**Kick-off: dancing toy robot**

A toy chain wants its own battery-powered dancing robot for the Christmas shelf. It is a two-legged figure with a round head wider than its body. The shelf price is fixed and the chain reopens our price every year, so the unit has to leave the factory at 7 euros or less, boxed. Plan for 200,000 a year.

What it must do:
- Travel forwards and backwards on its own feet, on a hard indoor floor, at 20 mm/s or more, rock its head, flap its arms, play music and light up. Steering is welcome only if the price allows it.
- Obey an infrared handset, which is a separate project. When switched on, it dances once without the handset.
- Let a child pose the arms, and survive having its head or arms held while it dances.
- Stay upright on a 10° slope.

Power:
- 6 V from replaceable cells sold everywhere, 2 W on average, 4 hours on a set.
- The cell door opens with an ordinary screwdriver and its screw must not get lost. A cell put in backwards must do no harm.

Safety: EN 71-1. Work with a 90 N pull on anything a child can grip, the cell door included, and a 110 N press on the head.

Size: the display box takes 260 mm high, 175 mm wide with the arms down, and 115 mm deep. The mass is at most 550 g with cells.

We are a toy moulder with hand assembly lines. Our moulds open in a straight line, and every side slide has to be argued for. The lines use straight powered screwdrivers, so each screw needs a clear straight path when its turn comes.

Please come back with a layout, a list of what we buy in, and an honest list of weak spots.

The designer's answer:

**One motor for everything**

The price decides the first question. Separate motors for legs, head and arms would give a better dance and steering, but each one brings a gear train, a driver and wires. I use a single reversible 130-size motor. The robot won't steer, and head and arms move only while the legs do.

Two watts for four hours is 8 Wh, or 2 Wh from each of four 1.5 V cells. I expect an alkaline AA to give that at about a third of an ampere, and an AAA not to. Four C cells would take roughly half of the 550 g. So it is four AA cells, side by side across the back: 58.4 mm in a torso 79 mm wide. The gearbox stands in front of them and the main board behind the chest window.

**Going backwards as well as forwards**

The usual cheap answer is a ratcheted wheel in each foot, but that goes forwards whichever way the motor turns. Lifting each foot properly means shifting the weight sideways, under a large head. I choose a shuffle. Each sole has two free rollers, and a rubber-tyred stilt comes down through its middle when that foot should grip. The other foot rolls, and reversing the motor reverses the robot.

Two cranks of 4 mm throw stand half a turn apart, 31 mm above the hips. Each pin runs in a slotted leg link, so the leg swings asin(4/31) = 7.4° either way. The stilt swings with the leg and meets the floor 75 mm below the hip, so it could carry the body 2 × 75 × 4/31 = 19 mm per half turn. Play and bending shorten its grip, so I reckon on about 32 mm a turn, or 42 mm/s at 79 rpm.

The crank's disc is itself an eccentric of 1.2 mm, and a connecting rod passes its motion to the stilt. Unloaded, the pad stands 1.1 mm below the rollers at mid stride. The ABS stilt gives under load, so a child's press lands on the rollers.

A sole fixed to the leg would lift its front roller 27 × sin 7.4° = 3.5 mm at each stride. A guide link 9 mm behind the hip makes a parallelogram that keeps the sole level. Its play matters: 0.15 mm in each eye could tip the front roller by 0.3/9 × 27 = 0.9 mm, nearly all of the pad's 1.1 mm. So the link is 1.2 mm stamped steel with reamed eyes and 0.05 mm play, which makes that 0.3 mm. The leg's own 0.12 mm at hip and ankle adds 0.7 mm, so those bores must be closer too.

**What the crank must give**

At 430 g, the pad carries about 2.1 N. With rubber friction of 0.8 it pushes 1.7 N, which is 1.7 × 75 = 128 mN m at the hip, 4.7 N at the crank pin 27 mm up, and 19 mN m at the crank.

Each crank pin also lifts an acetal frame 4 mm either way on the rear shell. Both frames rock a shoulder lever through about 30°. The left one goes on up the neck and rocks the head by 9 to 10° each way. Greased O-rings couple head and arms to their levers and should slip near 50 mN m, so a child can pose or hold them. Held, the head costs 50/24.5 × 4 = 8 mN m at the crank and each arm 50/14 × 4 = 14. Together these make about 55 mN m before friction in the slides. The true peak is lower, as the legs' share peaks about a quarter turn away from the others.

The motor gives 1 mN m at 8,000 rpm. Four spur stages (8:32, 10:30, 10:30, 10:28) make 100.8 to 1, and at 60% efficiency 60 mN m. A worm would save stages, but at about 40% it gives 40 mN m, which leaves nothing in hand.

A forced leg has no O-ring, so the output gear is loose on the shaft and a 13 N spring holds it to six V-shaped dogs. I expect it to slip near 90 mN m. That puts 90/7 = 13 N on a tooth, or 13/(3.4 × 0.5 × 0.25) = 31 MPa, and moist nylon, the weaker, yields near 45. At the ends of its swing the leg pushes along the crank and the clutch can't slip: 90 N at the ankle puts 90 × 50/31 = 145 N on the nylon crank pin, or 47 MPa. That pin must be steel. The two middle gears are one piece used twice. It saves a mould, but one mesh runs acetal on acetal and depends on grease.

**A child's hands**

The head hangs on a pivot tube 17.5 mm above its centre, held at both ends and carried along 21 mm of the neck post. Under 110 N the tube sees about 560 N mm on a section modulus of 41 mm³, so 14 MPa in ABS.

The legs turn on one 5 mm steel axle through both hips. Even 110 N at the very end of one side, 29.5 mm out from the case, gives 3,245/12.3 = 264 MPa, so it is hardened and tempered. A rim on each leg link sits behind the hip wall and keeps the leg on.

A 90 N pull on a hand, 43.6 mm from the shoulder, bends the arm's stem at 21 MPa. At the claw tips, 65 mm out, it gives about 35, too near ABS's yield of about 40, so the stem must be thickened. The stem runs in a slot in the shoulder barrel, whose ends stop the arm at 4° and 56°.

**Straight moulds, straight screwdrivers**

At 200,000 a year most of what we make is moulded. Head, torso and arms split into front and back, legs into inner and outer halves, so most moulds open without slides. I keep slides for the battery door's three hook slots, which save door screws, and for the pin holes in the soles, which must line up across both cheeks. Shells are ABS, 2 mm in head and torso and 1.8 mm in the limbs. Windows are tinted polycarbonate, and the smoked visor also lets the handset's infrared through. The moulded gears, cranks, levers and frames are acetal or nylon. Crankshaft, hip axle, anchor rod and foot pins are headed or cut from steel wire. Ears, claws, soles, links, levers and shoulder discs fit both sides.

Bought in are the motor, its brass pinion and thermal fuse, cells, speaker, switch, fuse, O-rings, plugs and sockets, wire, the boards' components, a cable tie, plain pins, screws, and the door screw's insert and washer.

**Cells and wires**

Each plus contact lies 0.8 mm behind a plastic liner. A cell's nub reaches it and a flat end can't. The door has three hooks and one captive M2.5 screw in a brass insert. A 0.9 A resettable fuse sits on the plus terminal, ahead of all wire. The case also sleeves the steel anchor rod where it passes the terminals.

Six wires climb the neck in slotted ribs to the eye board and speaker. No plug fits another's socket on its board, and slack loops let chest and face be plugged in before they close. Arms and legs have no wires.

**Order of assembly**

The back shell takes contacts, switch and frames. The gearbox is closed, and the thermal fuse, with the yellow wire already soldered on, is slid through the lid on to the motor's can and soldered to a tag. At both joints a clip on the lead keeps the iron's heat from opening it. Then cranks, axle and rod go in. Each leg is screwed together aside, where a straight driver reaches its inner wells, and slid on to the axle. The chassis drops into the back shell on one lug screw. Arms, chest, head and cells follow. Later the shells open again from behind; the windows are cemented and stay.

**Check against the brief**

- Size: met. 235.5 mm high with the head rocked (260 allowed), 155 mm wide with the arms lowest (175), 100 mm deep at full stride (115).
- Mass: estimated at 430 g with cells; to be weighed.
- Speed both ways: about 42 mm/s estimated; to be tested, as it depends on floor, play and the stilt's stiffness.
- Steering: not provided, for the price.
- Head rock, arm flap, music, lights, handset and first dance: provided for; sound and infrared range to be tested.
- Slope: with the centre of mass guessed at 105 mm up, 10° shifts it 18.5 mm, against 27 mm to the front rollers and 28.5 mm to the rear. The cells' rearward pull is still to be added. To be tested. It may roll away if it stops with neither pad down. Longer stilts could hold it, but they would lift the gripping foot off its rollers and let the robot lean further downhill. The brief asks it to stay upright, not to stay put; whether the chain accepts rolling is still to be asked.
- Held head and arms: at most 55 against 60 mN m, before friction in the slides. That is a thin margin; to be tested, and the O-rings eased if it stalls.
- 90 N and 110 N: the head's tube and the axle lie well under yield (ABS 40 MPa, tempered steel 600); stem and crank pin must change, and the door needs a sum. To be tested, the door above all. The rest of EN 71-1, such as small parts and finger gaps, isn't shown yet.
- Four hours at 2 W: to be tested. Dancing, the motor's 1.8 W and the speaker's 0.3 W already exceed 2 W, so pauses must be set.
- Captive screw, ordinary cross-tip screwdriver and reversed cell: met.
- Moulds and screwdrivers: met, with the slides named.
- 7 euros: not costed; to be done before tooling. One motor, shared pieces and straight moulds serve it.

One more weak spot: a stalled motor draws 0.9 A, and its own fuse, when cold, trips only at 1 A. Until it warms, the controller's two-second cut-off is the only other guard on the current. Should that fail, a jammed motor would go on heating at 6 × 0.9 = 5.4 W, so a thermal fuse lies flat on its can, in the yellow wire, and opens for good at 92 °C. That is to be tested by stalling a cold robot with the cut-off disabled.

design.py (build123d, millimetres) builds the pieces and their assembly, and ends with product, the parts list, where each made piece names the folder of its shop programs. Its other words: bodies: what moves as one, the first standing still; joins: how the copies of a body hold; joints: a tree, each at 0 in the pose drawn; flexible: thin and springy; stops: copies that meet at the end of a range; loops: pins that close a linkage; couples: gears, screws, belts and cables; rolls: how it runs on the floor; cables: drawn only; order: each copy with the way it comes from, and how far; show: about six seconds of the product at work; along: threaded on before the wire is fixed; in_place: wound, tied or threaded where it sits; yearly: how many are made in a year; spec: the ratings, loads, sizes and flows of such a product; drives: what moves each axis. Part 1 of 3:

FILE: design.py
"""Blip a dancing toy robot: one motor shuffles the legs, rocks the head and flaps the arms."""
import math
from collections import namedtuple
from functools import cache

from build123d import *


# Every moulding is drawn with its mould opening along z. Head, torso and arms: x to the robot's left, y up, z forward.
# Legs and gearbox: x to the rear, y up, z to the left. Heights in torso, gearbox and legs count from the hip axis.
# A hand is 1 for the robot's left and -1 for its right.
# The infrared handset is a product of its own and is left out; switched on, the robot runs through its dance once without it

# ---- Axes
HIP_HEIGHT = 75
LEG_X = 36.5  # seam of each leg
LEG_LENGTH = 50  # hip to ankle
ANKLE_HEIGHT = HIP_HEIGHT - LEG_LENGTH
SHOULDER = (41, 53)  # the barrels are part of the torso; the arms rise sideways about them
HEAD_CENTRE = 112
NECK_PIVOT = 17.5  # above the head's centre: the head rocks from side to side on a fixed post
CRANK, THROW = (0, 31), 4
LEG_SWING = math.degrees(math.asin(THROW / CRANK[1]))
GUIDE_OFFSET = 9  # short side of the parallelogram that keeps each sole level
ECCENTRIC, PAD_PROUD = 1.2, 1.1  # each crank's disc lifts and lowers a stilt in its leg; unloaded, its pad stands this far below the rollers at mid stride, and on the floor play and bending take that up

# ---- Pose
CRANK_ANGLE = 20  # the left pin, forward of its lowest point
SETTLE = 0.5  # with its play open it stands on the left pad; its weight lets it down this far, on to the rollers
ARM_RAISED = {1: 53, -1: 16}
ARM_LOW, ARM_HIGH = 4, 56  # ends of the slot in the barrel
HEAD_STOP = 11.5  # either way, where the slot under the chin meets the neck

# ---- Mouldings
WALL, LIMB, THIN = 2, 1.8, 1.5  # head and torso; arms, legs and toe caps; small pieces
DRAFT = 0.7
RELIEF, RAISED = 0.4, 0.7  # depth of panel lines, height of raised panels
LIP, REBATE, LIP_HEIGHT = (1.03, 1.95), 0.93, 1.4  # in from the outer face
GAP, FLANGE, FLANGE_THICK = 0.2, 1.6, 1.5  # round and behind the windows
Screw = namedtuple("Screw", "d pilot boss clear well tube")
BIG, SMALL, TINY = Screw(2.6, 2.1, 5.5, 2.9, 5.6, 8), Screw(2.3, 1.85, 4.6, 2.6, 5, 7.2), Screw(1.7, 1.35, 3.8, 2, 0, 0)
SMALL_IN_PC = SMALL._replace(pilot=2, boss=5)  # a wider pilot, so that the windows don't crack
WELL_FLOOR = 1.6
SPIGOT, CLOSE_PLAY = 1.2, 0.12  # each screw boss of a limb or the gearbox stands this far into the other half, with this play
PIN_D, PIN_PLAY, PIN_GRIP = 2, 0.15, 0.05  # steel in moulded bores; a knurl is drawn plain, at the size over its teeth
SLOT_PLAY = 0.25  # a moulded pin in a moulded slot
# Greased O-rings couple the head and the arms to their levers: each holds about 50 mN m, and slips under a hand
SLEEVE_D, RING_BORE, RING_CORD, RING_SQUEEZE, GLAND_WIDTH = 10.3, 10, 1.5, 0.3, 1.9
GLAND_D = SLEEVE_D + 2 * (RING_CORD - RING_SQUEEZE)

# ---- Head
HEAD_HALF_WIDTH, HEAD_RADIUS = 55, 46.8
VISOR = [(0, 12), (14, 12.7), (24, 14.3), (30, 15.2), (34.5, 13.8), (36.8, 9), (37.8, 1), (38.8, -4), (37.3, -7), (32.5, -10), (25, -13.6), (17.5, -14.5), (10.5, -12.2), (4.5, -9), (0, -8.2)]
MOUTH = [(0, -25.6), (2.4, -25.8), (4.4, -26.6), (5.5, -28.1), (5.5, -30), (4.5, -32.3), (3.1, -34.2), (1.6, -35.3), (0, -35.7)]
MOUTH_DIMPLE = (0, -29)
CROWN = [(21.5, 0), (17, 20)]  # a raised panel, in plan: x, z
EAR_RADIUS, EAR_FOOT, EAR_TIP = 17.5, 46.4, 60.3
EAR_FLANGE = (1.7, 1.1)  # trapped in the seam
NECK_SLOT = (45.35, 22)
HEAD_SCREWS, HEAD_JOINT = [(0, 36), (30, -25), (-30, -25)], 12
PIVOT_JOINT, PIVOT_BORE, PIVOT_HALF = 18, 8.9, 10.5
HEAD_PIN, DRIVE_PIN_D = (24.5, 2), 3.6
HEAD_LEVER_FACE, HEAD_RING_SEAT = -PIVOT_HALF - 0.2, -13
SPEAKER_AT, SPEAKER_D, SPEAKER_SEAT, SPEAKER_RIM = (0, -10), 27, -35.5, 2.3
SPEAKER_CLAMPS = (200, 340)
TIE_BEARING, TIE_REACH, TIE_WIDTH, BUNDLE_D = 50, 6, 2.5, 3.4  # the wires are tied to a screw tube
EYE_BOARD, EYE_BOARD_AT, EYE_HOLES, EYE_PITCH = (50, 15), (0, 2, 29), 11, 40
EYE_SOCKETS = {"eyes": (0, -4.5, 6), "speaker": (-19, -4.5, 2)}  # on the board: x, y and ways

# ---- Torso
TORSO = [(0, 64.2), (12, 64.2), (22, 63.7), (29.5, 60.8), (34.8, 53), (38.3, 42), (39.7, 30), (39.7, 20), (38.2, 10), (34.4, 0.3), (28, -8.1), (21.2, -13.4), (12.4, -17.1), (0, -18.5)]
TORSO_APEX = (0, 25)
CHEST_DEPTH, CHEST_FULL = 36, 2.8
BACK_DEPTH, BACK_FULL = 25, 3.5
WINDOW = [(0, 49), (11, 48.2), (21.4, 46), (27, 43.8), (29.8, 41), (31.2, 33), (29.7, 26.8), (27, 24.5), (20.5, 22.3), (10.5, 20), (0, 19.3)]
WINDOW_SCOOP = [(0, 16.2), (6, 16.6), (11, 18), (14.5, 22)]
CHEST_LINE = [(0, 53.8), (17.7, 53.8), (21.5, 56.5), (29.5, 55)]
BIB_LINE = [(0, -13.6), (6, -13), (12, -11), (17, -7.3), (20.5, -2.5), (23, 3.5), (24.8, 11.5), (26.8, 15.3), (31.8, 18), (37, 22.8)]
FLANK_LINE = [(32.4, 32), (38, 32)]
VENTS, VENT_SIZE = [(23.4, 50), (26.2, 49.6), (29, 49.2)], (4.8, 1.7)
COLLAR = [(20.5, -1), (16, 17), (0, 23)]  # in plan: x, z
BARREL_RADIUS, BARREL_HALF = 11.8, 11.5
DISC_RADIUS, DISC_RISE = 10.8, 3.4
HIP_WALL, HIP_RECESS = 28.7, 16.3
NECK_RADIUS, NECK_TOP_RADIUS = 10.2, 8.5
NECK_RING, NECK_RING_TOP = 13.5, 64.7
NECK_CLIPS, NECK_WIRE = (69, 81, 93), 0.9  # slotted ribs that grip the head's six wires, two abreast
FLANK_SCREW, SHOULDER_JOINT = (34.6, 21), 3.5
BOARD, BOARD_AT, BOARD_HOLES, BOARD_THICK, BOARD_CORNER = (45, 30), (0, 34, 20), 19, 1.6, 1.5
SOCKETS = {"motor": (-16.5, 11.5, 2), "cells": (-7.5, 11.5, 3), "head": (6, 11.5, 6)}  # on the board: x, y and ways; no plug fits another's socket
SOCKET_PITCH, SOCKET_SIDES, SOCKET_HEIGHT, PLUG_HEIGHT = 2, (-1.7, 2.8), 6, 8  # JST PH

# ---- Battery housing, for four AA cells (IEC LR6, up to 14.5 across, 49.2 to 50.5 long)
CELL_D, CELL_LENGTH, CELL_PITCH = 14.3, 50.3, 14.6
BAY_HALF, BAY_LOW, BAY_TOP, BAY_FLOOR, DECK = 2 * CELL_PITCH, -2, 54.2, -15.2, -30.3
CELL_Z = BAY_FLOOR - CELL_PITCH / 2
CELL_X = [(k - 1.5) * CELL_PITCH for k in range(4)]
CELL_WAYS = (-1, 1, -1, 1)  # where each cell's plus points
LINER, PLUS_WINDOW = 2.3, 6.2  # a plus button lies 0.8 behind the liner: a cell's nub reaches it through the window, its flat end does not
HUMP = [(BAY_HALF + WALL, BAY_TOP + WALL), (BAY_HALF + WALL, BAY_LOW - 2), (18, -12.4)]
DOOR_SCREW, SWITCH_AT, SWITCH_HOLES, SWITCH_SEAT, SWITCH_TRAVEL = (-9.6, -7.7), (7, -7), 7.5, -24.3, 3
TAB_HALF, TAB_SEAT, KEEPER = 4.3, 2.2, (5, 0.5)  # the door's cupped tab, and the washer that keeps its screw captive
INSERT = (3.5, 4)  # the M2.5 insert is drawn at the size of its hole; its knurl stands proud of that and melts its way in
DOOR_THREAD = 2.5
DOOR_RIB, DOOR_SLIDE, DOOR_PAD = (1.3, 4), 2.2, (12, 10, 1.9)  # the pad's half width, top and height
HOOKS, HOOK_WIDTH, HOOK_THICK, HOOK_REACH = (-CELL_PITCH, 0, CELL_PITCH), 6, 1.5, 1.9
STRIP, CONTACT_WIDTH, CONTACT_HEIGHT, LUG, LUG_HOLE, BARB = 0.5, 11, 11, (3, 3.2), (0.8, -2.2), 0.2
CONTACT_TAB = (4, BAY_FLOOR - DECK - 0.1)  # over each button, between the door's hooks: the door keeps the contact in
BUTTON_D, BUTTON_HEIGHT = 2.6, 1
COIL_D, COIL_WIRE, COIL_FREE = 5.6, 0.45, 9.8  # well inside the smallest minus pole, 7 across: 5.2 N, and 4.2 N on the shortest cell
COIL_FITTED = BAY_TOP - BAY_LOW - 2 * STRIP - BUTTON_HEIGHT - CELL_LENGTH
BRIDGE_BUTTONS = [-CELL_PITCH / 2, CELL_PITCH / 2]
FUSE, FUSE_AT, FUSE_PITCH, FUSE_LEAD = (7.4, 3, 7.6), (-18.3, -5.3, -16), 5.1, 0.6  # on the plus terminal's lug

# ---- Sliding frames, at mid stroke
FRAME_BACK, FRAME_THICK, GUIDE_D = -12, 2.2, 4.5
FRAME_GUIDES = [(22.4, 15.4), (22.4, 43.6)]
FRAME = [(18.4, 7), (26.5, 7), (26.5, 22.6), (27.6, 24), (27.6, 45), (29.2, 46.8), (29.2, 50), (27, 52), (18.4, 52)]
JAW_X, JAW_REACH, JAW_HEIGHT = (25.1, 27.2), 6.8, 4.2
ARM_PIN, ARM_PIN_D = (27, 49), 3
ROD_HALF, ROD_BACK = 3, -3.8

# ---- Arm, hanging straight down, from the shoulder axis
CONE = [(4, 3), (11, 5.2), (17, 1.8), (22, -5), (22, -12), (15, -17.5), (8, -14.5), (2, -6)]
UPPER_ARM = [(20.3, -4.5), (26.8, -8.3), (31.3, -15.5), (33, -23.5), (31.6, -29.6), (23, -32.8), (12, -33), (6.8, -27.8), (4.4, -20), (6, -13.5), (13, -8)]
HAND = [(22, -25.5), (29.5, -29), (32.8, -38), (33.2, -47), (32, -53.6), (27, -55.2), (21, -53.8), (17.8, -50.2), (13.8, -48.2), (11.2, -43.5), (12, -37), (15, -29.5)]
ARM_PARTS = [(CONE, (13, -7), 8.8, 2.3), (UPPER_ARM, (19, -20.5), 13, 2.2), (HAND, (23, -41.5), 11.3, 2.7)]
THUMB_ROOT, THUMB_TIP, THUMB_D = (15.2, -43.5), (9.8, -54), 5.6
CONE_RING = 13.4
ARM_STRIPE = [(23.6, -10.6), (27, -14.5), (29.4, -20), (30.2, -26)]
HAND_BADGE = [(30.2, -37.5), (34.5, -35.5), (34.5, -45), (30.6, -43)]
CLAW_ROOT, CLAW_ANGLE, CLAW_LENGTH, CLAW_PITCH, CLAW_D = (27.5, -48), 33, 17.5, 8.4, 6
ARM_SCREWS = [(19, -20.5), (20.5, -38.5)]
STEM_ANGLE, STEM_WIDTH, STEM_CORE, HUB_HALF, HUB_D = -35, 9.6, 3, 4.8, 18.4
ARM_DOWEL, ARM_DOWEL_D = 16.2, 2.5  # from the shoulder; it keeps the halves of the hub in line
LEVER_BACK, LEVER_THICK = -7.2, 2.2

# ---- Leg, from the hip axis on the seam
BALL_RADIUS, BALL_OUT, BALL_IN = 14.5, 13.8, 7.4
THIGH = [(0, -6.2), (8, -7.7), (12.2, -12), (13.1, -19), (12.5, -26), (8, -30.5), (0, -31.5)]
THIGH_HALF = 13.7
SHIN = [(-19, 10.5, 10.5, 10.5), (-24, 14, 13, 13.4), (-30, 17.8, 15.8, 16.6), (-36, 20.7, 18.4, 19.4), (-43, 23, 21, 21.8), (-51, 24.4, 22.8, 23.4), (-60, 25, 23.6, 24.2), (-69, 25.2, 23.8, 24.4)]  # height, half width, front, rear
SHIN_FULL = 2.3
SKIRT = [(-30, -45.5), (-21, -46), (-15.5, -51), (-10.5, -58.5), (-7, -66), (5, -65), (12, -58.5), (18, -51.5), (30, -48.5)]
SKIRT_RELIEF = [(10, -46.2), (15, -49.3), (17.5, -51.8), (19, -55.5), (10, -55.5)]  # from the front: z, y; takes off the skirt's inner edge, where it swings over the toe cap
TONGUE = [(-1, -29.5), (4.5, -30), (8.4, -32.5), (10.8, -38), (13, -47), (-1, -47)]  # from the front: z, y
TONGUE_NOTCH = (11, -44.6)
KNEE_PAD = [(-1, -18.2), (4, -18.4), (5.2, -23.2), (-1, -23.6)]
KNEE_DISC, KNEE_DISC_D = (0, -20), 12
SHIN_VENTS = [[(-2.5, -28.5), (-6.5, -32.5), (-9, -38)], [(2.5, -32), (-0.5, -34.5), (-2.5, -37.3)]]
ANKLE_DISC_RADIUS, ANKLE_SEAT, ANKLE_TILT = 10, 25, 7
HIP_SCREW, HIP_BOSS_D = (-10.8, 3.3), 8.6
SHIN_SCREWS = [(-13.6, -36), (14, -36)]
JOURNAL_D, FAN_REACH, FAN_ANGLE, KEY_DEPTH = 10, 11, 50, 3.8  # the leg link's hub: a round and a fan above it
LINK_SCREWS = [(-4.9, 7), (4.9, 7)]
AXLE_D, AXLE_LENGTH = 5, 95  # the hips' steel axle
GUIDE_THICK, GUIDE_EYES, EYE_PLAY = 1.2, (4, 3), 0.05  # the steel guide link's reamed eyes
ANCHOR_D, ANCHOR_LENGTH, ANKLE_PIN = GUIDE_EYES[0] - EYE_PLAY, 77, (3, 40)
GUIDE = [(-3.6, 3.6, 3.5), (-3.6, -1.5, 2), (-8, -7, 4), (-8, -14, 8), (-3.1, -45, 8), (-3.1, -53.1, 3), (3.1, -53.1, 3), (3.1, -48.4, 3), (0.8, -44.5, 3), (0.8, -17, 3), (-1.7, -12, 2), (-1.7, -8.6, 2),
         (3.6, -1.4, 3.5), (3.6, 3.6, 3.5)]  # x, y and corner radius, from its upper eye
LINK_Z, LINK_HALF, LINK_END = (22, 24.7), 5, LEG_X - BALL_IN + KEY_DEPTH
STILT_Z, STILT_HALF, FINGER_AT, FINGER_D = (0.9, 4.9), 3, 7.5, 4  # at mid stroke
ROD_Z = (18.4, 21.7)  # the connecting rod, from the crank's disc to the stilt's finger

# ---- Foot, in plan from below the ankle
FOOT = [(0, -46.8), (10.5, -44.6), (18, -37), (21.2, -25), (21.3, -9), (19.8, 9), (16.8, 26), (10, 35.9), (0, 38)]  # the heel is long enough to stand on a 10 degree slope
FOOT_APEX, FOOT_RISE, FOOT_FULL = (0, -19), 21.5, 2.6
SOLE_TOP, SOLE_CLEAR = 4.5, 1.5
INSTEP = [(0, -18.8), (5.5, -18.1), (9.8, -16.2), (9.8, -4)]
TOE_CREASE, TOE_CREASE_END, TOE_CREASE_SCALE = 9.5, -27, 0.92  # a level step round the toe
TOE_SEAM, INSTEP_LINE = 0.5, [(0, -20.3), (8, -19.6), (14.5, -17.6), (19.4, -14.5)]
FOOT_SCREWS = [(0, -13), (0, 17.5)]
AXLES, TYRE_D, TYRE_WIDTH, ROLLER_D, TRUNNION_D, CHEEK = (-27, 28.5), 12, 6, 8, 3.5, (6.3, 8.1)
TYRE_STRETCH = 0.5
PAD_AT = HIP_HEIGHT + PAD_PROUD - ECCENTRIC - TYRE_D / 2  # from the hip to the middle of the stilt's tyre
FOOT_PIN_D, FOOT_PIN_LENGTH, FOOT_PIN_HEAD = GUIDE_EYES[1] - EYE_PLAY, 17, (5, 1)

# ---- Gearbox: four spur stages, 100.8 to 1
MODULE, BACKLASH, GEAR_PLAY = 0.5, 0.05, 0.12
STAGES, CENTRES = [(8, 32), (10, 30), (10, 30), (10, 28)], (10, 10.1, 10.1, 9.7)
PINION_SHIFT, WHEEL_SHIFT, OUTPUT_SHIFT = 0.35, -0.15, 0.2  # the teeth stay in mesh when the bores' play parts them; the bought pinion has no shift
MOTOR_AT, MOTOR_TILT, SECOND_BEARING = (-13, 3.2), 55, 35
CASE = [(12.6, -3.8), (12.6, 36.5), (7, 40.6), (-12, 40.6), (-15.6, 37), (-17.8, 17.2), (-25.3, 9.7), (-25.3, -0.6), (-16.5, -9.2), (-4, -12.8), (2, -12)]
CASE_HALF = 18
ANCHOR_SLEEVE = 26  # the case covers the anchor rod this far out, so that it can't short the cells' terminals
CASE_SCREWS, CASE_TIES = [(-10.6, 36), (8, 8), (-2.8, -8.6)], (125, 0, 265)
CASE_LUG, CASE_LUG_THICK = (-9, 44.5, -5), 2.6  # in the torso's frame
MOTOR_FACE, MOTOR_D, MOTOR_FLATS, MOTOR_LENGTH, MOTOR_NOSE = 8.6, 20, 15, 25, 6  # a 130-size motor
THERMAL_FUSE, THERMAL_LEADS = (-MOTOR_FLATS / 2 - 1.8, -MOTOR_FLATS / 2, -3.3, 1.3), ((-8.4, 0.25), (-8.4, -2.25))  # in the motor's frame: flat on its can, between two ribs of the lid
WIRE_HOOKS, WIRE_D = [((-25.3, 4.5), 180), ((-16.7, 27), 173.7)], 1.2  # on the front of the case, far from cranks and links: place and bearing
WHEEL_THICK = 2.8
GEAR_FACES, PINION_LENGTHS = (16, 12.8, 8.4), (4.2, 6, 6)  # outer face of each compound gear's wheel
GEAR_PIN_ENDS, GEAR_PIN_LENGTH = (19.4, 17, 17), 28
SHAFT_D, SHAFT_HALF, SHAFT_FLAT = 3, 21.6, 1  # its two flats lie opposite; they clock the cranks and stop them
SHAFT_SEAT_D, SHAFT_FLANGE, SHAFT_SHOULDER, SLEEVE_END = 3.2, (4.8, 1), -12.9, -3
BUSH_D, BUSH_FLANGE, BUSH_FLATS, BUSH_SEAT, BUSH_END = 5, 7, 5.8, 17.1, 14.5
BUSH_GATE_FLAT = 3  # from the axis: it keeps the stub of the gate off the seat
OUTPUT_Z, CLUTCH_SLEEVE_D, DOGS = (0.2, 3.6), 5.6, 6
SPRING_D, SPRING_WIRE, SPRING_FITTED, SPRING_FREE = 7.6, 0.8, 9.5, 13.5  # 13 N: the clutch slips at 90 mN m
CRANK_D, CRANK_Z = 10, (18.3, 21.8)


# ---- Shapes that recur
def polar(at, radius, angle):
    return at[0] + radius * math.cos(math.radians(angle)), at[1] + radius * math.sin(math.radians(angle))


def bearing(a, b):
    return math.degrees(math.atan2(b[1] - a[1], b[0] - a[0]))


def both(half):
    """A whole outline from its right half."""
    return half + [(-x, y) for x, y in half[::-1] if x]


def flipped(points, hand):
    return [(hand * x, y) for x, y in points]


def box(x0, x1, y0, y1):
    return [(x0, y0), (x1, y0), (x1, y1), (x0, y1)]


def anticlockwise(points):
    area = sum(a[0] * b[1] - a[1] * b[0] for a, b in zip(points, points[1:] + points[:1]))
    return points if area > 0 else points[:1] + points[:0:-1]


def spline(points, z=0):
    return Wire([Edge.make_spline([(x, y, z) for x, y in anticlockwise(points)], periodic=True)])


def inset(points, by):
    """The points of a smooth outline, moved inward."""
    points = anticlockwise(points)
    edge = spline(points).edge()
    ways = [edge.tangent_at(Vector(p)) for p in points]
    return [(x - by * way.Y, y + by * way.X) for (x, y), way in zip(points, ways)]


def stroke(line, width):
    """The outline of a band along a line."""
    sides = []
    for k, point in enumerate(line):
        before, after = bearing(line[max(k - 1, 0)], line[max(k, 1)]), bearing(line[min(k, len(line) - 2)], line[min(k + 1, len(line) - 1)])
        bend = ((after - before + 180) % 360 - 180) / 2
        sides.append([polar(point, width / 2 / math.cos(math.radians(bend)), before + bend + turn) for turn in (90, -90)])
    return [s[0] for s in sides] + [s[1] for s in sides[::-1]]


def smooth(line, count=14):
    """A line with its corners eased into a curve."""
    edge = Edge.make_spline([Vector(p) for p in line])
    return [tuple(edge.position_at(k / count))[:2] for k in range(count + 1)]


def slab(points, z0, z1, draft=DRAFT, radius=0):
    """A polygon at z0, drawn to z1 and narrowing by the draft."""
    points = anticlockwise(points)
    wire = Wire.make_polygon([(x, y, z0) for x, y in (points if z1 > z0 else points[::-1])])
    face = Face(wire.fillet_2d(radius, wire.vertices()) if radius else wire)
    return Solid.extrude_taper(face, (0, 0, z1 - z0), draft) if draft else Solid.extrude(face, (0, 0, z1 - z0))


def rib(points, tip, root, radius=0):
    """A wall with this outline at its tip, growing toward its root."""
    grow = abs(root - tip) * math.tan(math.radians(DRAFT))
    points = anticlockwise(points)
    wide = stroke([points[-1], *points, points[0]], 2 * grow)[::-1][1:len(points) + 1]
    return slab(wide, root, tip, radius=radius and radius + grow)


def plug(points, z0, z1, draft=0):
    """A smooth outline, drawn from z0 to z1."""
    points = points[3:] + points[:3]
    if draft:
        return Solid.make_loft([spline(points, z0), spline(inset(points, abs(z1 - z0) * math.tan(math.radians(draft))), z1)], ruled=True)
    return Solid.extrude(Face(spline(points, z0)), (0, 0, z1 - z0))


def peg(at, d, z0, z1, draft=DRAFT):
    """A round of diameter d at z0, narrowing toward z1."""
    length, plane = abs(z1 - z0), Plane((*at, z0), x_dir=(1, 0, 0), z_dir=(0, 0, z1 - z0))
    return Solid.make_cone(d / 2, d / 2 - length * math.tan(math.radians(draft)), length, plane) if draft else Solid.make_cylinder(d / 2, length, plane)


def boss(at, d, tip, root, draft=DRAFT):
    return peg(at, d, tip, root, -draft)


def turned(profile, at=(0, 0)):
    """A body of revolution about z from (radius, z) corners; a list is a curve through its points, or a spherical cap to its one point."""
    edges, here = [], profile[0]
    for step in profile[1:] + profile[:1]:
        points = [(r, 0, z) for r, z in [here, *(step if isinstance(step, list) else [step])]]
        if len(points) == 3:
            edges.append(Edge.make_spline(points))
        elif isinstance(step, list):
            (_, _, pole), (r, _, z) = sorted(points)
            chord = math.hypot(r, pole - z)
            edges.append(Edge.make_bezier(points[0], (chord ** 2 / (2 * r), 0, pole), points[1], weights=[1, r / chord, 1]))
        else:
            edges.append(Edge.make_line(*points))
        here = points[-1][::2]
    return Solid.revolve(Face(Wire(edges)), 360, Axis.Z).translate(Vector(at))


def beyond(z, side):
    """All that lies on one side of a height."""
    return slab(box(-200, 200, -200, 200), z, z + side * 200, 0)


def pillow(outline, apex, height, full, wall=0, side=1):
    """A dome on a smooth outline, lofted through shrinking copies of it. full: 2 is an ellipse in section, 3 is fuller. With wall: that much further in."""
    outline, height = inset(outline, wall), height - wall
    size = sum(math.dist(p, apex) for p in outline) / len(outline)
    rises = [math.sin(k * math.pi / 1200) ** (2 / full) for k in range(600)]
    profile = [((1 - r ** full) ** (1 / full) * (1 - 0.03 * r * height / size), r * height) for r in rises]
    profile = [p for p in profile if p[0] > 0.08]
    run = [0]
    for a, b in zip(profile, profile[1:]):
        run.append(run[-1] + math.hypot((b[0] - a[0]) * size, b[1] - a[1]))
    rows = [profile[min(range(len(run)), key=lambda i: abs(run[i] - run[-1] * k / 13))] for k in range(14)]
    return Solid.make_loft([spline([(apex[0] + (x - apex[0]) * f, apex[1] + (y - apex[1]) * f) for x, y in outline], side * z) for f, z in rows])


def fused(*solids):
    return solids[0].fuse(*solids[1:]) if len(solids) > 1 else solids[0]


def mirrored(part, about=Plane.YZ):
    with BuildPart() as other:
        add(part)
        mirror(about=about, mode=Mode.REPLACE)
    return other.part


def slot(a, b, width, z0, z1, draft=0):
    """A round-ended bar or slot with its end centres at a and b."""
    way, r = bearing(a, b), width / 2
    p, tip, q, s, tail, t = (Vector(*polar(c, r, way + turn), z0) for c, turn in ((b, -90), (b, 0), (b, 90), (a, 90), (a, 180), (a, 270)))
    face = Face(Wire([Edge.make_three_point_arc(p, tip, q), Edge.make_line(q, s), Edge.make_three_point_arc(s, tail, t), Edge.make_line(t, p)]))
    return Solid.extrude_taper(face if z1 > z0 else -face, (0, 0, z1 - z0), draft) if draft else Solid.extrude(face, (0, 0, z1 - z0))


def bore(at, d, z0, z1, lead=0.3, draft=0):
    """A hole from its mouth at z0, with a lead-in."""
    way, end = math.copysign(lead, z1 - z0), d / 2 - abs(z1 - z0) * math.tan(math.radians(draft))
    return turned([(0, z0), (d / 2 + lead, z0), (d / 2, z0 + way), (end, z1), (0, z1)], at)


def pilot(at, screw, z0, z1, lead=0.3):
    """The cored hole that a tapping screw forms its thread in."""
    return bore(at, screw.pilot + 0.05, z0, z1, lead, 0.55)


def dowel(at, d, root, tip, draft=0.5, lead=0.3):
    """A pin of diameter d at its chamfered tip."""
    way, grow = math.copysign(lead, tip - root), abs(tip - root) * math.tan(math.radians(draft))
    return turned([(0, root), (d / 2 + grow, root), (d / 2, tip - way), (d / 2 - lead, tip), (0, tip)], at)


def well(at, screw, joint, outside):
    """The well that a screw goes down, and its clearance hole through the floor at the joint."""
    floor = joint + math.copysign(WELL_FLOOR, outside - joint)
    return boss(at, screw.well, floor, outside).fuse(peg(at, screw.clear, floor, 2 * joint - floor, 0))


def spigot(at):
    """The end of a screw boss, which stands across the seam at z = 0."""
    return dowel(at, SMALL.boss - CLOSE_PLAY, 0, -SPIGOT)


def spigot_seat(at, z=0):
    return bore(at, SMALL.boss, z, z - SPIGOT)


def reach(body, at):
    """How far from z = 0 a body's surface lies, over a point."""
    return max((point.Z for point, _ in body.find_intersection_points(Axis((*at, 0), (0, 0, 1)))), key=abs)


ALONG_X = Plane.YZ.location  # stands a shape's z along x: its x and y become y and z
ALONG_Y = Location(Plane((0, 0, 0), x_dir=(1, 0, 0), z_dir=(0, 1, 0)))  # stands a shape's z along y: its y becomes -z
HANDS = (1, -1)


# ---- Head
@cache
def head_body(side, wall=0):
    """Half of the head, side 1 the face; with wall, the same body that much further in."""
    a, b = HEAD_HALF_WIDTH - wall, HEAD_RADIUS - wall
    arc = Edge.make_ellipse(a, b, start_angle=0, end_angle=180)
    return Solid.revolve(Face(Wire([arc, Edge.make_line((-a, 0), (a, 0))])), 180, Axis((0, 0, 0), (side, 0, 0)))


def head_notches():
    """The openings in the seam: two for the ears and the slot for the neck."""
    ears = [ALONG_X * peg((0, 0), 2 * (EAR_RADIUS + GAP), hand * EAR_FOOT, hand * 70, 0) for hand in HANDS]
    half = (NECK_SLOT[0] - NECK_SLOT[1]) / 2
    return [*ears, ALONG_Y * slot((-half, 0), (half, 0), NECK_SLOT[1], -36, -60)]


def crown(side):
    plan = ALONG_Y * slab(both([(x, -side * z) for x, z in CROWN]), 30, 50, 0)
    return (plan & head_body(side, -RELIEF)) - head_body(side, RELIEF)


def ear_walls(side):
    return [rib(flipped(box(EAR_FOOT - 1.7, EAR_FOOT - 0.4, -30, 30), hand), 0, side * 30) for hand in HANDS]


def head_joints():
    """Each screw's place, and the height at which its tube meets its boss."""
    return [(at, HEAD_JOINT) for at in HEAD_SCREWS] + [((0, NECK_PIVOT), PIVOT_JOINT)]


def head_wells():
    return [well(at, BIG, joint, -50) for at, joint in head_joints()]


def head_seam(by, depth):
    return Solid.extrude(Face(Wire([Edge.make_ellipse(HEAD_HALF_WIDTH - by, HEAD_RADIUS - by)])), (0, 0, -depth))


def make_head_front():
    room, joints = head_body(1, WALL), head_joints()
    # Two fins beside the pivot boss keep the head from sliding back along the neck post
    fins = [rib(box(-6.6, 6.6, NECK_PIVOT - 0.75, NECK_PIVOT + 0.75), PIVOT_JOINT + 0.5, 50)]
    fins += [rib(flipped(box(4.4, 6.4, NECK_PIVOT - 0.55, NECK_PIVOT + 0.55), hand), PIVOT_HALF + 0.2, PIVOT_JOINT + 1) for hand in HANDS]
    with BuildPart() as front:
        add([head_body(1), crown(1)])
        add(room.cut(*(boss(at, BIG.boss, joint, 50) for at, joint in joints), *fins, *ear_walls(1)), mode=Mode.SUBTRACT)
        add(head_seam(LIP[0], LIP_HEIGHT) - head_seam(WALL, LIP_HEIGHT))
        add([pilot(at, BIG, joint, min(reach(room, at) - 1.5, joint + 21)) for at, joint in joints], mode=Mode.SUBTRACT)
        add([*head_notches(), plug(both(VISOR), 20, 50), plug(both(MOUTH), 22, 50)], mode=Mode.SUBTRACT)
    return front.part


def speaker_clamps():
    return [polar(SPEAKER_AT, SPEAKER_D / 2 + 2.2, angle) for angle in SPEAKER_CLAMPS]


def make_head_back():
    pivot, shoulder, rim = (0, NECK_PIVOT), HEAD_RING_SEAT - GLAND_WIDTH, SPEAKER_SEAT + SPEAKER_RIM
    tubes = [boss(at, BIG.tube + 0.5, -1, -50) for at in HEAD_SCREWS] + [boss(pivot, GLAND_D - 0.4, shoulder, -50, 0.55)]
    seat = fused(boss(SPEAKER_AT, SPEAKER_D + 2.7, rim, -50), *(boss(at, SMALL.boss, rim, -50) for at in speaker_clamps()))
    seat = seat.cut(peg(SPEAKER_AT, SPEAKER_D + 0.3, rim, SPEAKER_SEAT), peg(SPEAKER_AT, SPEAKER_D - 1.6, SPEAKER_SEAT, -50))
    with BuildPart() as back:
        add([head_body(-1), crown(-1)])
        add(head_body(-1, WALL).cut(*tubes, seat, *ear_walls(-1)), mode=Mode.SUBTRACT)
        add(dowel(pivot, SLEEVE_D, shoulder - 1, HEAD_RING_SEAT, 0, 0.2))  # seat of the friction ring
        add([dowel(pivot, BIG.tube, HEAD_RING_SEAT - 1, PIVOT_JOINT), *(dowel(at, BIG.tube, -2, HEAD_JOINT) for at in HEAD_SCREWS)])
        add(head_seam(REBATE, LIP_HEIGHT + 0.1) - head_seam(WALL + 0.3, 2), mode=Mode.SUBTRACT)
        add([*head_notches(), *head_wells(), *(pilot(at, SMALL, rim, rim - 6.5) for at in speaker_clamps())], mode=Mode.SUBTRACT)
        with BuildSketch(Plane.XY.offset(SPEAKER_SEAT)):  # sound holes
            with Locations(SPEAKER_AT):
                Circle(1)
                for radius, count in ((4.5, 6), (9, 12)):
                    with PolarLocations(radius, count):
                        Circle(1)
        extrude(amount=-15, mode=Mode.SUBTRACT)
    return back.part


def window(outline, body, start, hollow=True):
    """A pane that lies flush in an opening, with a flange behind the wall. body(wall) is the shell that it sits in."""
    pane = (plug(inset(outline, GAP), start, 60, DRAFT) & body(0)) - body(WALL + 0.6)
    flange = (plug(inset(outline, -FLANGE), start, 60) & body(WALL + 0.04)) - body(WALL + FLANGE_THICK)
    return (pane + flange) - (plug(inset(outline, 1.6), start, 60, DRAFT) & body(WALL - 0.1)) if hollow else pane + flange


def eye_screws():
    return [(hand * EYE_HOLES, EYE_BOARD_AT[1]) for hand in HANDS]


def board_posts(places, z, body):
    """Bosses from a pane down to its circuit board"""
    return [(boss(at, SMALL_IN_PC.boss, z, 60) & body(WALL / 2)) - pilot(at, SMALL_IN_PC, z, reach(body(WALL), at) - 0.3) for at in places]


def face(wall):
    return head_body(1, wall)


def make_visor():
    with BuildPart() as visor:
        add(window(both(VISOR), face, 24))
        add(board_posts(eye_screws(), EYE_BOARD_AT[2] + BOARD_THICK, face))
    return visor.part


def make_mouth():
    with BuildPart() as mouth:
        add(window(both(MOUTH), face, 20, hollow=False))
        add(peg(MOUTH_DIMPLE, 2, 50, 25, 0) - face(RELIEF), mode=Mode.SUBTRACT)
    return mouth.part


def make_ear():
    r, top = EAR_RADIUS, EAR_TIP - EAR_FOOT
    with BuildPart() as ear:
        add(turned([(r - THIN, 0), (r + EAR_FLANGE[0], 0), (r + EAR_FLANGE[0], EAR_FLANGE[1]), (r, EAR_FLANGE[1]), (r - 0.1, 5.8), [(r - 1.4, 8.2), (13.6, 10)], (13, 10), [(0, top)],
                    (0, top - THIN), [(13, 8.5)], [(r - 2.6, 7.2), (r - THIN - 0.1, 5.5)]]))
    return ear.part


# ---- Torso
@cache
def chest(wall=0):
    return pillow(both(TORSO), TORSO_APEX, CHEST_DEPTH, CHEST_FULL, wall)


@cache
def back(wall=0):
    return pillow(both(TORSO), TORSO_APEX, BACK_DEPTH, BACK_FULL, wall, -1)


def shoulder(hand):
    return hand * SHOULDER[0], SHOULDER[1]


def barrel(hand, side, wall):
    r, top = BARREL_RADIUS - wall, side * (BARREL_HALF - wall)
    crown = [(r - 0.2, top), (0, top)] if side > 0 else [(r - 0.2, top), (r - 1, top), [(0, top - 2.6)]]
    return turned([(0, 0), (r, 0), *crown], shoulder(hand))


def neck(side, wall):
    """Half of the ring on the collar, and of the hollow post that stands up from it into the head"""
    top, r = HEAD_CENTRE + NECK_PIVOT, NECK_TOP_RADIUS - wall
    foot = [(0, 57), (NECK_RING - wall, 57), (NECK_RING - wall, NECK_RING_TOP - wall), (NECK_RADIUS - wall, NECK_RING_TOP + 0.4 - wall)]
    post = turned([*foot, (NECK_RADIUS - wall, 72), (r, top - 12), (r, top), [(0, top + r)]])
    return (ALONG_Y * post) & beyond(0, side)


@cache
def torso_body(side, wall=0):
    """Half of the torso with its shoulder barrels and neck, side 1 the front; with wall, the same body that much further in."""
    (x, top), (_, low), (chin_x, chin) = HUMP
    hump = rib(both([(x - wall, top - wall), (x - wall, low + wall / 2), (chin_x - wall / 2, chin + wall)]), DECK + wall if wall else DECK - THIN, 0, 2.5 - wall)
    return fused(*([chest(wall)] if side > 0 else [back(wall), hump]), *(barrel(hand, side, wall) for hand in HANDS), neck(side, wall))


def hip_recess(hand, side):
    """Room for a hip ball; in front it runs out down the flank."""
    r = HIP_RECESS
    turn, run = (30, [(2, 29), (-25, 30)]) if side > 0 else (88, [(-25, -r - 1)])
    end = polar((0, 0), r, side * turn)
    arch = [Edge.make_three_point_arc(polar((0, 0), r, -side * 10), polar((0, 0), r, side * turn / 2), end),
            *Wire.make_polygon([end, *run, (-25, -side * 3), polar((0, 0), r, -side * 10)], close=False).edges()]
    return Pos(hand * HIP_WALL, 0) * Rot(0, hand * side * DRAFT, 0) * ALONG_X * Solid.extrude(Face(Wire(arch)), (0, 0, hand * 15))


def arm_slot(hand, side):
    """The slot in a barrel; its ends stop the arm."""
    ends = [(STEM_ANGLE + ARM_LOW, -90), (STEM_ANGLE + ARM_HIGH, 90)]
    low, high = ([polar(polar(SHOULDER, r, way), STEM_WIDTH / 2 + 0.03, way + turn) for r in (7.5, 15)] for way, turn in ends)
    return slab(flipped([low[0], low[1], polar(SHOULDER, 19, 0), high[1], high[0]], hand), 0, side * (HUB_HALF + 0.25))


def torso_notches(side):
    """The openings in the seam."""
    cuts = [cut for hand in HANDS for cut in (hip_recess(hand, side), arm_slot(hand, side))]
    if side > 0:  # the wires leave the neck here
        return [*cuts, slab(box(-12, -4, 98, 110), 0, 5.5)]
    lift = HEAD_CENTRE + HEAD_PIN[1]  # the head frame leaves the neck here
    return [*cuts, slab(box(4, 12, lift - 9, lift + 8.5), 0, ROD_BACK - 0.6)]


def hip_walls(side):
    return [rib(flipped(box(HIP_WALL - 1.7, HIP_WALL - 0.3, -14, HIP_RECESS + 1.5), hand), 0, side * CHEST_DEPTH) for hand in HANDS]


def hip_bearings():
    """Each hip's bearing, in which the leg link's hub swings, and the way for the anchor rod behind it"""
    r, swing = ANCHOR_D / 2 + 0.15, FAN_ANGLE + LEG_SWING + 2
    rod = slab([(-r - 0.2, -2), (r + 0.2, -2), (r, -GUIDE_OFFSET - r), (-r, -GUIDE_OFFSET - r)], 0, 5, 0)
    fan = slab([(0, 0), polar((0, 0), 30, -swing), polar((0, 0), 30, swing)], 0, 5, 0) & peg((0, 0), 2 * FAN_REACH + SLOT_PLAY, 0, 5, 0)
    shape = fused(rod, fan, peg((0, 0), JOURNAL_D + SLOT_PLAY, 0, 5, 0))
    return [ALONG_X * shape.translate((0, 0, hand * (HIP_WALL - 1) - 2.5)) for hand in HANDS]


def seam_band(outer, inner, depth):
    """A band along the torso's seam, between two insets of its outline, left out at the neck, the barrels and the hips."""
    band = plug(inset(both(TORSO), outer), 0, depth) - plug(inset(both(TORSO), inner), 1, -3)
    spare = 0.3 * (depth < -LIP_HEIGHT)
    gaps = [box(-NECK_RADIUS - 2 + spare, NECK_RADIUS + 2 - spare, 55, 70), *(flipped(b, hand) for hand in HANDS for b in (box(26 + spare, 45, 39 + spare, 70), box(25 + spare, 45, -20, 26 - spare)))]
    return band.cut(*(slab(gap, 1, -3, 0) for gap in gaps))


def flank_screw(hand):
    return hand * FLANK_SCREW[0], FLANK_SCREW[1]


def flank_tie(hand, width, side):
    x, y = FLANK_SCREW
    return rib(flipped(box(x, x + 7, y - width / 2, y + width / 2), hand), 0, side * 26)


def neck_bush(side):
    """Round the head's pivot: what stands out of the neck, and what lies inside it"""
    at, d = (0, HEAD_CENTRE + NECK_PIVOT), PIVOT_BORE + 4.6
    return boss(at, d, side * PIVOT_HALF, 0) - neck(side, WALL / 2), boss(at, d, 0, side * PIVOT_HALF)


def neck_bore(side):
    """Tapers like the head's pivot tube that runs in it."""
    return peg((0, HEAD_CENTRE + NECK_PIVOT), PIVOT_BORE, -PIVOT_HALF - 1, PIVOT_HALF + 1, 0.55) & beyond(0, side)


def chest_lines():
    """Panel lines, the three blind vents and the scoop under the window."""
    lines = [stroke(flipped(CHEST_LINE[:0:-1], -1) + CHEST_LINE[1:], 1.3), stroke(smooth(flipped(BIB_LINE[:0:-1], -1) + BIB_LINE, 44), 0.8), *(stroke(flipped(FLANK_LINE, hand), 0.8) for hand in HANDS)]
    rise = (VENT_SIZE[0] - VENT_SIZE[1]) / 2
    cuts = [slab(line, 8, 40, 0) for line in lines] + [slot((x, y - rise), (x, y + rise), VENT_SIZE[1], 8, 40) for x, y in VENTS]
    scoop = slab(smooth(flipped(WINDOW_SCOOP[:0:-1], -1) + WINDOW_SCOOP), 8, 40, 0)
    return [cut - chest(RELIEF) for cut in (*cuts, scoop)]


def collar():
    plan = ALONG_Y * slab(both([(x, -z) for x, z in COLLAR]), 57.5, 70, 0)
    return (plan & chest(-RAISED)) - chest(WALL / 2) - neck(1, WALL / 2)


def neck_clips():
    """They keep the head's wires off the seam and the sliding rod"""
    way = slab(box(-NECK_WIRE, NECK_WIRE, NECK_CLIPS[0] - 2, NECK_CLIPS[-1] + 2), 0, 6)
    return [rib(box(-NECK_RADIUS, NECK_RADIUS, y - 0.55, y + 0.55), 0.3, NECK_RADIUS) - way for y in NECK_CLIPS]


def make_torso_front():
    bush, sleeve = neck_bush(1)
    inside = [sleeve, *neck_clips(), *hip_walls(1), *(part for hand in HANDS for part in (boss(flank_screw(hand), BIG.boss, 0, 30), flank_tie(hand, 3.4, 1), boss(shoulder(hand), SMALL.boss + 0.4, SHOULDER_JOINT, 12)))]
    with BuildPart() as front:
        add(torso_body(1))
        add(torso_body(1, WALL).cut(*inside), mode=Mode.SUBTRACT)
        add([collar(), bush])
        add(seam_band(*LIP, -LIP_HEIGHT))
        add([*torso_notches(1), plug(both(WINDOW), 15, 40)], mode=Mode.SUBTRACT)
        add([neck_bore(1), *(bearing_half & beyond(0, 1) for bearing_half in hip_bearings())], mode=Mode.SUBTRACT)
        for hand in HANDS:
            add([pilot(flank_screw(hand), BIG, 0, reach(chest(WALL), flank_screw(hand)) - 2), pilot(shoulder(hand), SMALL, SHOULDER_JOINT, BARREL_HALF + 1)], mode=Mode.SUBTRACT)
        add(chest_lines(), mode=Mode.SUBTRACT)
    return front.part


def contact_places():
    """Middle, end wall, way into the bay and width of the three bridges and the two terminals."""
    bridge = CELL_PITCH + CONTACT_WIDTH
    return [(-CELL_PITCH, BAY_TOP, -1, bridge), (CELL_PITCH, BAY_TOP, -1, bridge), (0, BAY_LOW, 1, bridge), (CELL_X[0], BAY_LOW, 1, CONTACT_WIDTH), (CELL_X[3], BAY_LOW, 1, CONTACT_WIDTH)]


def cell_ends():
    """x, end wall and way into the bay of each cell's plus end, and of each minus end."""
    walls = {1: (BAY_TOP, -1), -1: (BAY_LOW, 1)}
    return [[(x, *walls[pole * way]) for x, way in zip(CELL_X, CELL_WAYS)] for pole in (1, -1)]


def battery_bay():
    """The bay with the slots for its contacts and the seat of the door"""
    cuts = [slab(box(-BAY_HALF, BAY_HALF, BAY_LOW + LINER, BAY_TOP - LINER), BAY_FLOOR, DECK, -0.5)]
    for x, y, way, width in contact_places():
        cuts.append(slab(box(x - width / 2 - 0.1, x + width / 2 + 0.1, y, y + way), BAY_FLOOR, DECK, -0.5))
    for ends, width in zip(cell_ends(), (PLUS_WINDOW, COIL_D + 0.6)):
        cuts += [slab(box(x - width / 2, x + width / 2, y + way / 2, y + way * 3), BAY_FLOOR, DECK, -0.5) for x, y, way in ends]
    cuts += [slab(box(-BAY_HALF - 0.2, BAY_HALF + 0.2, -20, BAY_TOP + 0.2), DECK, DECK - 3, 0), slab(box(-40, 40, -20, BAY_LOW), DECK, DECK - 3, 0)]
    cuts.append(slab(box(HOOKS[0] - HOOK_WIDTH, HOOKS[-1] + HOOK_WIDTH, BAY_TOP - 3, BAY_TOP + 0.1), DECK + HOOK_THICK + 0.4, DECK, 0))
    return fused(*cuts)


def hook_slots(end=BAY_TOP + 4):
    return [slab(box(x - HOOK_WIDTH / 2 - 0.3, x + HOOK_WIDTH / 2 + 0.3, BAY_TOP - 0.1, end), DECK + HOOK_THICK + 0.4, DECK + 0.05, 0) for x in HOOKS]


def torso_wells():
    return [cut for hand in HANDS for cut in (well(flank_screw(hand), BIG, 0, -34), well(shoulder(hand), SMALL, SHOULDER_JOINT, -20))]


def door_seat():
    """The notch for the door's tab, the recess for its washer and the hole for the insert"""
    (x, _), seat = DOOR_SCREW, DECK + TAB_SEAT
    notch = slab(box(x - TAB_HALF - 0.3, x + TAB_HALF + 0.3, -20, BAY_LOW - 1.1), seat, DECK - 1, 0)
    return fused(notch, peg(DOOR_SCREW, KEEPER[0] + 0.6, seat, seat + KEEPER[1], 0), peg(DOOR_SCREW, INSERT[0], seat, seat + KEEPER[1] + INSERT[1] + 1.2, 0))


def frame_guides():
    return [(hand * x, y) for hand in HANDS for x, y in FRAME_GUIDES]


def switch_screws():
    return [(SWITCH_AT[0] + hand * SWITCH_HOLES, SWITCH_AT[1]) for hand in HANDS]


def lever_ways():
    """Room for the shoulder levers' forks"""
    return [slab(flipped(box(28, 34, 50, SHOULDER[1] + 4), hand), 0, LEVER_BACK - 0.4) for hand in HANDS]


def make_torso_back():
    floor, guide_top = BAY_FLOOR + 1.6, FRAME_BACK + FRAME_THICK + 0.2
    bush, sleeve = neck_bush(-1)
    lug_rib = rib(box(CASE_LUG[0] - 0.8, CASE_LUG[0] + 0.8, CASE_LUG[1], 70), CASE_LUG[2] - 0.4, -26)
    door_boss = [rib(box(DOOR_SCREW[0] - half, DOOR_SCREW[0] + half, -14, 0), DECK + TAB_SEAT + high, -34) for half, high in ((TAB_HALF + 1.8, 1.6), (INSERT[0], 7))]
    inside = [sleeve, rib(box(-BAY_HALF - 1.5, BAY_HALF + 1.5, BAY_LOW - 1.4, BAY_TOP + 1.4), floor, -34), *hip_walls(-1)]
    inside += [boss(CASE_LUG[:2], SMALL.boss + 1, CASE_LUG[2], floor - 1), lug_rib, *door_boss]
    inside += [boss(at, TINY.boss, SWITCH_SEAT, -34) for at in switch_screws()]
    inside += [part for at in frame_guides() for part in (dowel(at, GUIDE_D - 0.05, floor - 1, guide_top, lead=0.2), boss(at, 6.8, FRAME_BACK - 0.1, floor - 1))]
    for hand in HANDS:
        inside += [boss(flank_screw(hand), BIG.tube - 0.4, 0, -30), flank_tie(hand, 5, -1), boss(shoulder(hand), SLEEVE_D, LEVER_BACK - 0.2, -16)]
    with BuildPart() as shell:
        add(torso_body(-1))
        add(torso_body(-1, WALL).cut(*inside), mode=Mode.SUBTRACT)
        add([bush, *(dowel(shoulder(hand), SMALL.tube, LEVER_BACK - 1, SHOULDER_JOINT) for hand in HANDS)])
        add(seam_band(REBATE, WALL + 0.3, -LIP_HEIGHT - 0.1), mode=Mode.SUBTRACT)
        add([*torso_notches(-1), *lever_ways()], mode=Mode.SUBTRACT)
        add([neck_bore(-1), *hip_bearings(), *torso_wells(), battery_bay()], mode=Mode.SUBTRACT)
        add([*hook_slots(), door_seat(), pilot(CASE_LUG[:2], SMALL, CASE_LUG[2], floor)], mode=Mode.SUBTRACT)
        add([pilot(at, SMALL, guide_top, BAY_FLOOR - 0.5, 0.2) for at in frame_guides()], mode=Mode.SUBTRACT)
        add([pilot(at, TINY, SWITCH_SEAT, DECK + 1, 0.2) for at in switch_screws()], mode=Mode.SUBTRACT)
        with BuildSketch(Plane.XY.offset(DECK + 2.5)):  # for the switch's knob
            with Locations(SWITCH_AT):
                Rectangle(4.2 + SWITCH_TRAVEL, 3.8)
        extrude(amount=-3, mode=Mode.SUBTRACT)
        with BuildSketch(Plane.XY.offset(floor + 0.5)):  # for the terminals' lugs
            with Locations((CELL_X[0], BAY_LOW + 0.5), (CELL_X[3], BAY_LOW + 0.5)):
                Rectangle(LUG[0] + 0.4, 1)
        extrude(amount=-2.1, mode=Mode.SUBTRACT)
    return shell.part


def board_screws():
    return [(hand * BOARD_HOLES, BOARD_AT[1]) for hand in HANDS]


def make_chest_window():
    with BuildPart() as pane:
        add(window(both(WINDOW), chest, 21))
        add(board_posts(board_screws(), BOARD_AT[2] + BOARD_THICK, chest))
    return pane.part


def make_shoulder_disc():
    """The bite on its -x side clears the chest."""
    r = DISC_RADIUS
    with BuildPart() as disc:
        add(turned([(0, -0.8), (SMALL.pilot / 2 - 0.04, -0.8), (SMALL.pilot / 2 - 0.04, 0), (r, 0), (r, 0.7), [(0, DISC_RISE)]]))
        with BuildSketch(Plane.XY.offset(-1)):
            with Locations((-5.6 - 55, 0)):
                Circle(55)
        extrude(amount=6, mode=Mode.SUBTRACT)
    return disc.part

def make_battery_door():
    """Ribs between and beside the cells keep it from bowing out of its hooks; a pad on its face leads their load to the screw's tab."""
    (x, y), step, (thick, high) = DOOR_SCREW, BAY_LOW - 1.35, DOOR_RIB
    low, top, cup = BAY_LOW + LINER + DOOR_SLIDE + 0.3, BAY_TOP - LINER - 0.3, DOOR_THREAD + 0.3
    pad, face = both([(TAB_HALF, y), (TAB_HALF, BAY_LOW - 1), (DOOR_PAD[0], low), DOOR_PAD[:2]]), -THIN - DOOR_PAD[2]
    with BuildPart() as door:
        with BuildSketch():
            with Locations((0, (BAY_LOW + BAY_TOP - 1) / 2)):
                RectangleRounded(2 * BAY_HALF, BAY_TOP - BAY_LOW + 1, 1)
        extrude(amount=-THIN)
        add([slab(box(at - thick / 2, at + thick / 2, low, top), 0, high) for at in HOOKS])
        add([slab(flipped(box(BAY_HALF - 0.2 - thick, BAY_HALF - 0.2, low, top), hand), 0, high - 1) for hand in HANDS])
        add([slab(box(x - TAB_HALF, x + TAB_HALF, y, end), -THIN, z, 0) for end, z in ((0, 0), (step, TAB_SEAT))])
        add([Pos(x, 0) * slab(pad, -THIN, face, 0), peg(DOOR_SCREW, 2 * TAB_HALF, face, TAB_SEAT, 0)])
        add([boss(DOOR_SCREW, 2 * cup, TAB_SEAT - THIN, face), peg(DOOR_SCREW, DOOR_THREAD + 0.4, 0, TAB_SEAT, 0)], mode=Mode.SUBTRACT)  # the screw's head is sunk in a cup
        for at in HOOKS:
            add(slab(box(at - HOOK_WIDTH / 2, at + HOOK_WIDTH / 2, BAY_TOP - 3, BAY_TOP), 0, 0.25, 0))
            add(slab(box(at - HOOK_WIDTH / 2, at + HOOK_WIDTH / 2, BAY_TOP - 3, BAY_TOP + HOOK_REACH), 0.2, 0.2 + HOOK_THICK, 0))
        with BuildSketch(Plane.XY.offset(-THIN)):  # thumb grip
            with Locations((0, 18)), GridLocations(0, 2.4, 1, 4):
                SlotOverall(14, 1.2)
        extrude(amount=RELIEF, mode=Mode.SUBTRACT)
    return door.part


def contact_blank(buttons, lug):
    """A contact in the flat: y from the bay's floor toward the door."""
    half = max(buttons) + CONTACT_WIDTH / 2
    edge = [(half, 0), (half, 1), (half + BARB, 2.4), (half + BARB, 3), (half, 3.4), (half, CONTACT_HEIGHT)]  # its barb bites into the side of the slot
    x, (wide, top) = max(buttons), CONTACT_TAB
    edge += [(x + wide / 2, CONTACT_HEIGHT), (x + wide / 2, top)] + ([(x - wide / 2, top), (x - wide / 2, CONTACT_HEIGHT)] if x else [])
    return both([(LUG[0] / 2, -LUG[1]), (LUG[0] / 2, 0), *edge] if lug else edge)


def contact(buttons, lug):
    """A rigid plate with a button embossed at each x in buttons: it takes a cell's plus, or centres a spring."""
    places = [(x, CELL_PITCH / 2) for x in buttons]
    button = [(0, 0), (BUTTON_D / 2 + BUTTON_HEIGHT, 0), (BUTTON_D / 2, BUTTON_HEIGHT), (0, BUTTON_HEIGHT)]
    with BuildPart() as strip:
        add(slab(contact_blank(buttons, lug), 0, STRIP, 0, STRIP / 2))
        add([Pos(0, 0, STRIP) * turned(button, at) for at in places])
        add([turned(button, at) for at in places], mode=Mode.SUBTRACT)
        if lug:
            with Locations((0, LUG_HOLE[1])):
                Hole(LUG_HOLE[0] / 2)
    return strip.part


def make_bridge_contact():
    return contact(BRIDGE_BUTTONS, False)


def make_terminal_contact():
    return contact([0], True)


def make_cell_spring():
    return ring(COIL_D, COIL_D - 2 * COIL_WIRE, COIL_FITTED)


def circuit_board(size, holes):
    with BuildPart() as board:
        with BuildSketch():
            RectangleRounded(*size, BOARD_CORNER)
            with GridLocations(2 * holes, 0, 2, 1):
                Circle(1.35, mode=Mode.SUBTRACT)
        extrude(amount=BOARD_THICK)
    return board.part


def make_main_board():
    return circuit_board(BOARD, BOARD_HOLES)


def make_eye_board():
    return circuit_board(EYE_BOARD, EYE_HOLES)


# ---- Sliding frames and their levers
def sliding_frame(outline):
    """A plate that slides on two guides, with jaws for a crank pin and a pin for a shoulder lever."""
    top, play = FRAME_BACK + FRAME_THICK, 0.3
    with BuildPart() as frame:
        add(slab(outline, FRAME_BACK, top, 0, 0.8))
        add([slot((x, y - THROW - play), (x, y + THROW + play), GUIDE_D + 0.2, FRAME_BACK, top) for x, y in FRAME_GUIDES], mode=Mode.SUBTRACT)
        for way in HANDS:
            near = CRANK[1] + way * (DRIVE_PIN_D + SLOT_PLAY) / 2
            add(slab(box(JAW_X[0] - 0.15, JAW_X[1] + 0.15, near, near + way * JAW_HEIGHT), top, JAW_REACH, 0.55))
        add(dowel(ARM_PIN, ARM_PIN_D - 0.05, top, LEVER_BACK + LEVER_THICK + 0.6))
    return frame.part


def make_arm_frame():
    return mirrored(sliding_frame(FRAME))


def rod_path(up):
    """The step from the plate to the rod, seen from the side, that much above their backs."""
    shift = 0.41 * (FRAME_THICK / 2 - up)
    return [(48.5, FRAME_BACK + up), (52.5 + shift, FRAME_BACK + up), (58 + shift, ROD_BACK + up), (62, ROD_BACK + up)]


def make_head_frame():
    """Goes on up through the neck; the head lever's pin runs in the slot at its top."""
    x, y, top = HEAD_PIN[0], HEAD_CENTRE + HEAD_PIN[1], ROD_BACK + FRAME_THICK
    with BuildPart() as frame:
        add(sliding_frame([*FRAME[:-1], (-ROD_HALF - 1, 52), (-ROD_HALF - 1, 47), (FRAME[0][0], 47)]))
        add(ALONG_X * slab(rod_path(0) + rod_path(FRAME_THICK)[::-1], -ROD_HALF, ROD_HALF, 0))
        add(slab([(-ROD_HALF, 59.5), (ROD_HALF, 59.5), (ROD_HALF, y - 4), (x + 7, y - 4), (x + 7, y + 4), (-ROD_HALF, y + 4)], ROD_BACK, top, 0, 1.2))
        add(slot((x - 3.4, y), (x + 2.8, y), DRIVE_PIN_D + SLOT_PLAY, ROD_BACK, top), mode=Mode.SUBTRACT)
    return frame.part


def make_head_lever():
    """Turns on the head's pivot tube behind the neck; its cup squeezes the friction ring."""
    pin, web, mouth = (HEAD_PIN[0], HEAD_PIN[1] - NECK_PIVOT), HEAD_LEVER_FACE - LEVER_THICK, HEAD_RING_SEAT - GLAND_WIDTH - 1.6
    with BuildPart() as lever:
        add([slot((0, 0), pin, 7, web, HEAD_LEVER_FACE), peg((0, 0), GLAND_D + 2 * THIN + 0.2, HEAD_LEVER_FACE, mouth)])
        add(dowel(pin, DRIVE_PIN_D - 0.05, HEAD_LEVER_FACE, ROD_BACK + FRAME_THICK + 1.3))
        add([bore((0, 0), GLAND_D, mouth, web, 0.4), peg((0, 0), PIVOT_BORE - 0.1, web, HEAD_LEVER_FACE, 0)], mode=Mode.SUBTRACT)
    return lever.part


def make_shoulder_lever():
    """Turns on the barrel's post; its fork points along +x, and its sleeve carries the arm."""
    top, near = LEVER_BACK + LEVER_THICK, SHOULDER[0] - ARM_PIN[0]
    with BuildPart() as lever:
        with BuildSketch(Plane.XY.offset(LEVER_BACK)):
            Circle(SLEEVE_D / 2 + 1.6)
            with Locations((9.2, 0)):
                RectangleRounded(17, 7, 1.5)
            with Locations((near + 4, 0)):
                SlotOverall(12, ARM_PIN_D + SLOT_PLAY, mode=Mode.SUBTRACT)
        extrude(amount=LEVER_THICK)
        add(dowel((0, 0), SLEEVE_D - 0.09, top, HUB_HALF, lead=0.4))
        add(peg((0, 0), SMALL.tube + 0.4, LEVER_BACK, HUB_HALF, 0.5), mode=Mode.SUBTRACT)
    return lever.part


# ---- Arms
@cache
def arm_part(k, side, wall=0):
    return pillow(*ARM_PARTS[k], wall, side)


@cache
def arm_body(side, wall=0):
    """Half of an arm: shoulder cone, upper arm and hand. The cone is hollowed to ride round the barrel."""
    return fused(*(arm_part(k, side, wall) for k in range(3))) - peg((0, 0), 2 * (BARREL_RADIUS + 0.3 + wall), 0, side * 20, -DRAFT)


def thumb(side):
    length, r = math.dist(THUMB_ROOT, THUMB_TIP), THUMB_D / 2
    spike = turned([(0, 0), (r, 0), [(0.8 * r, 0.55 * length), (0.8, length - 0.6)], [(0, length)]])
    return (Pos(THUMB_ROOT) * Rot(0, 0, bearing(THUMB_ROOT, THUMB_TIP)) * ALONG_X * spike) & beyond(0, side)


CLAW_PLACE = Pos(CLAW_ROOT) * Rot(0, 0, -90 - CLAW_ANGLE) * ALONG_X
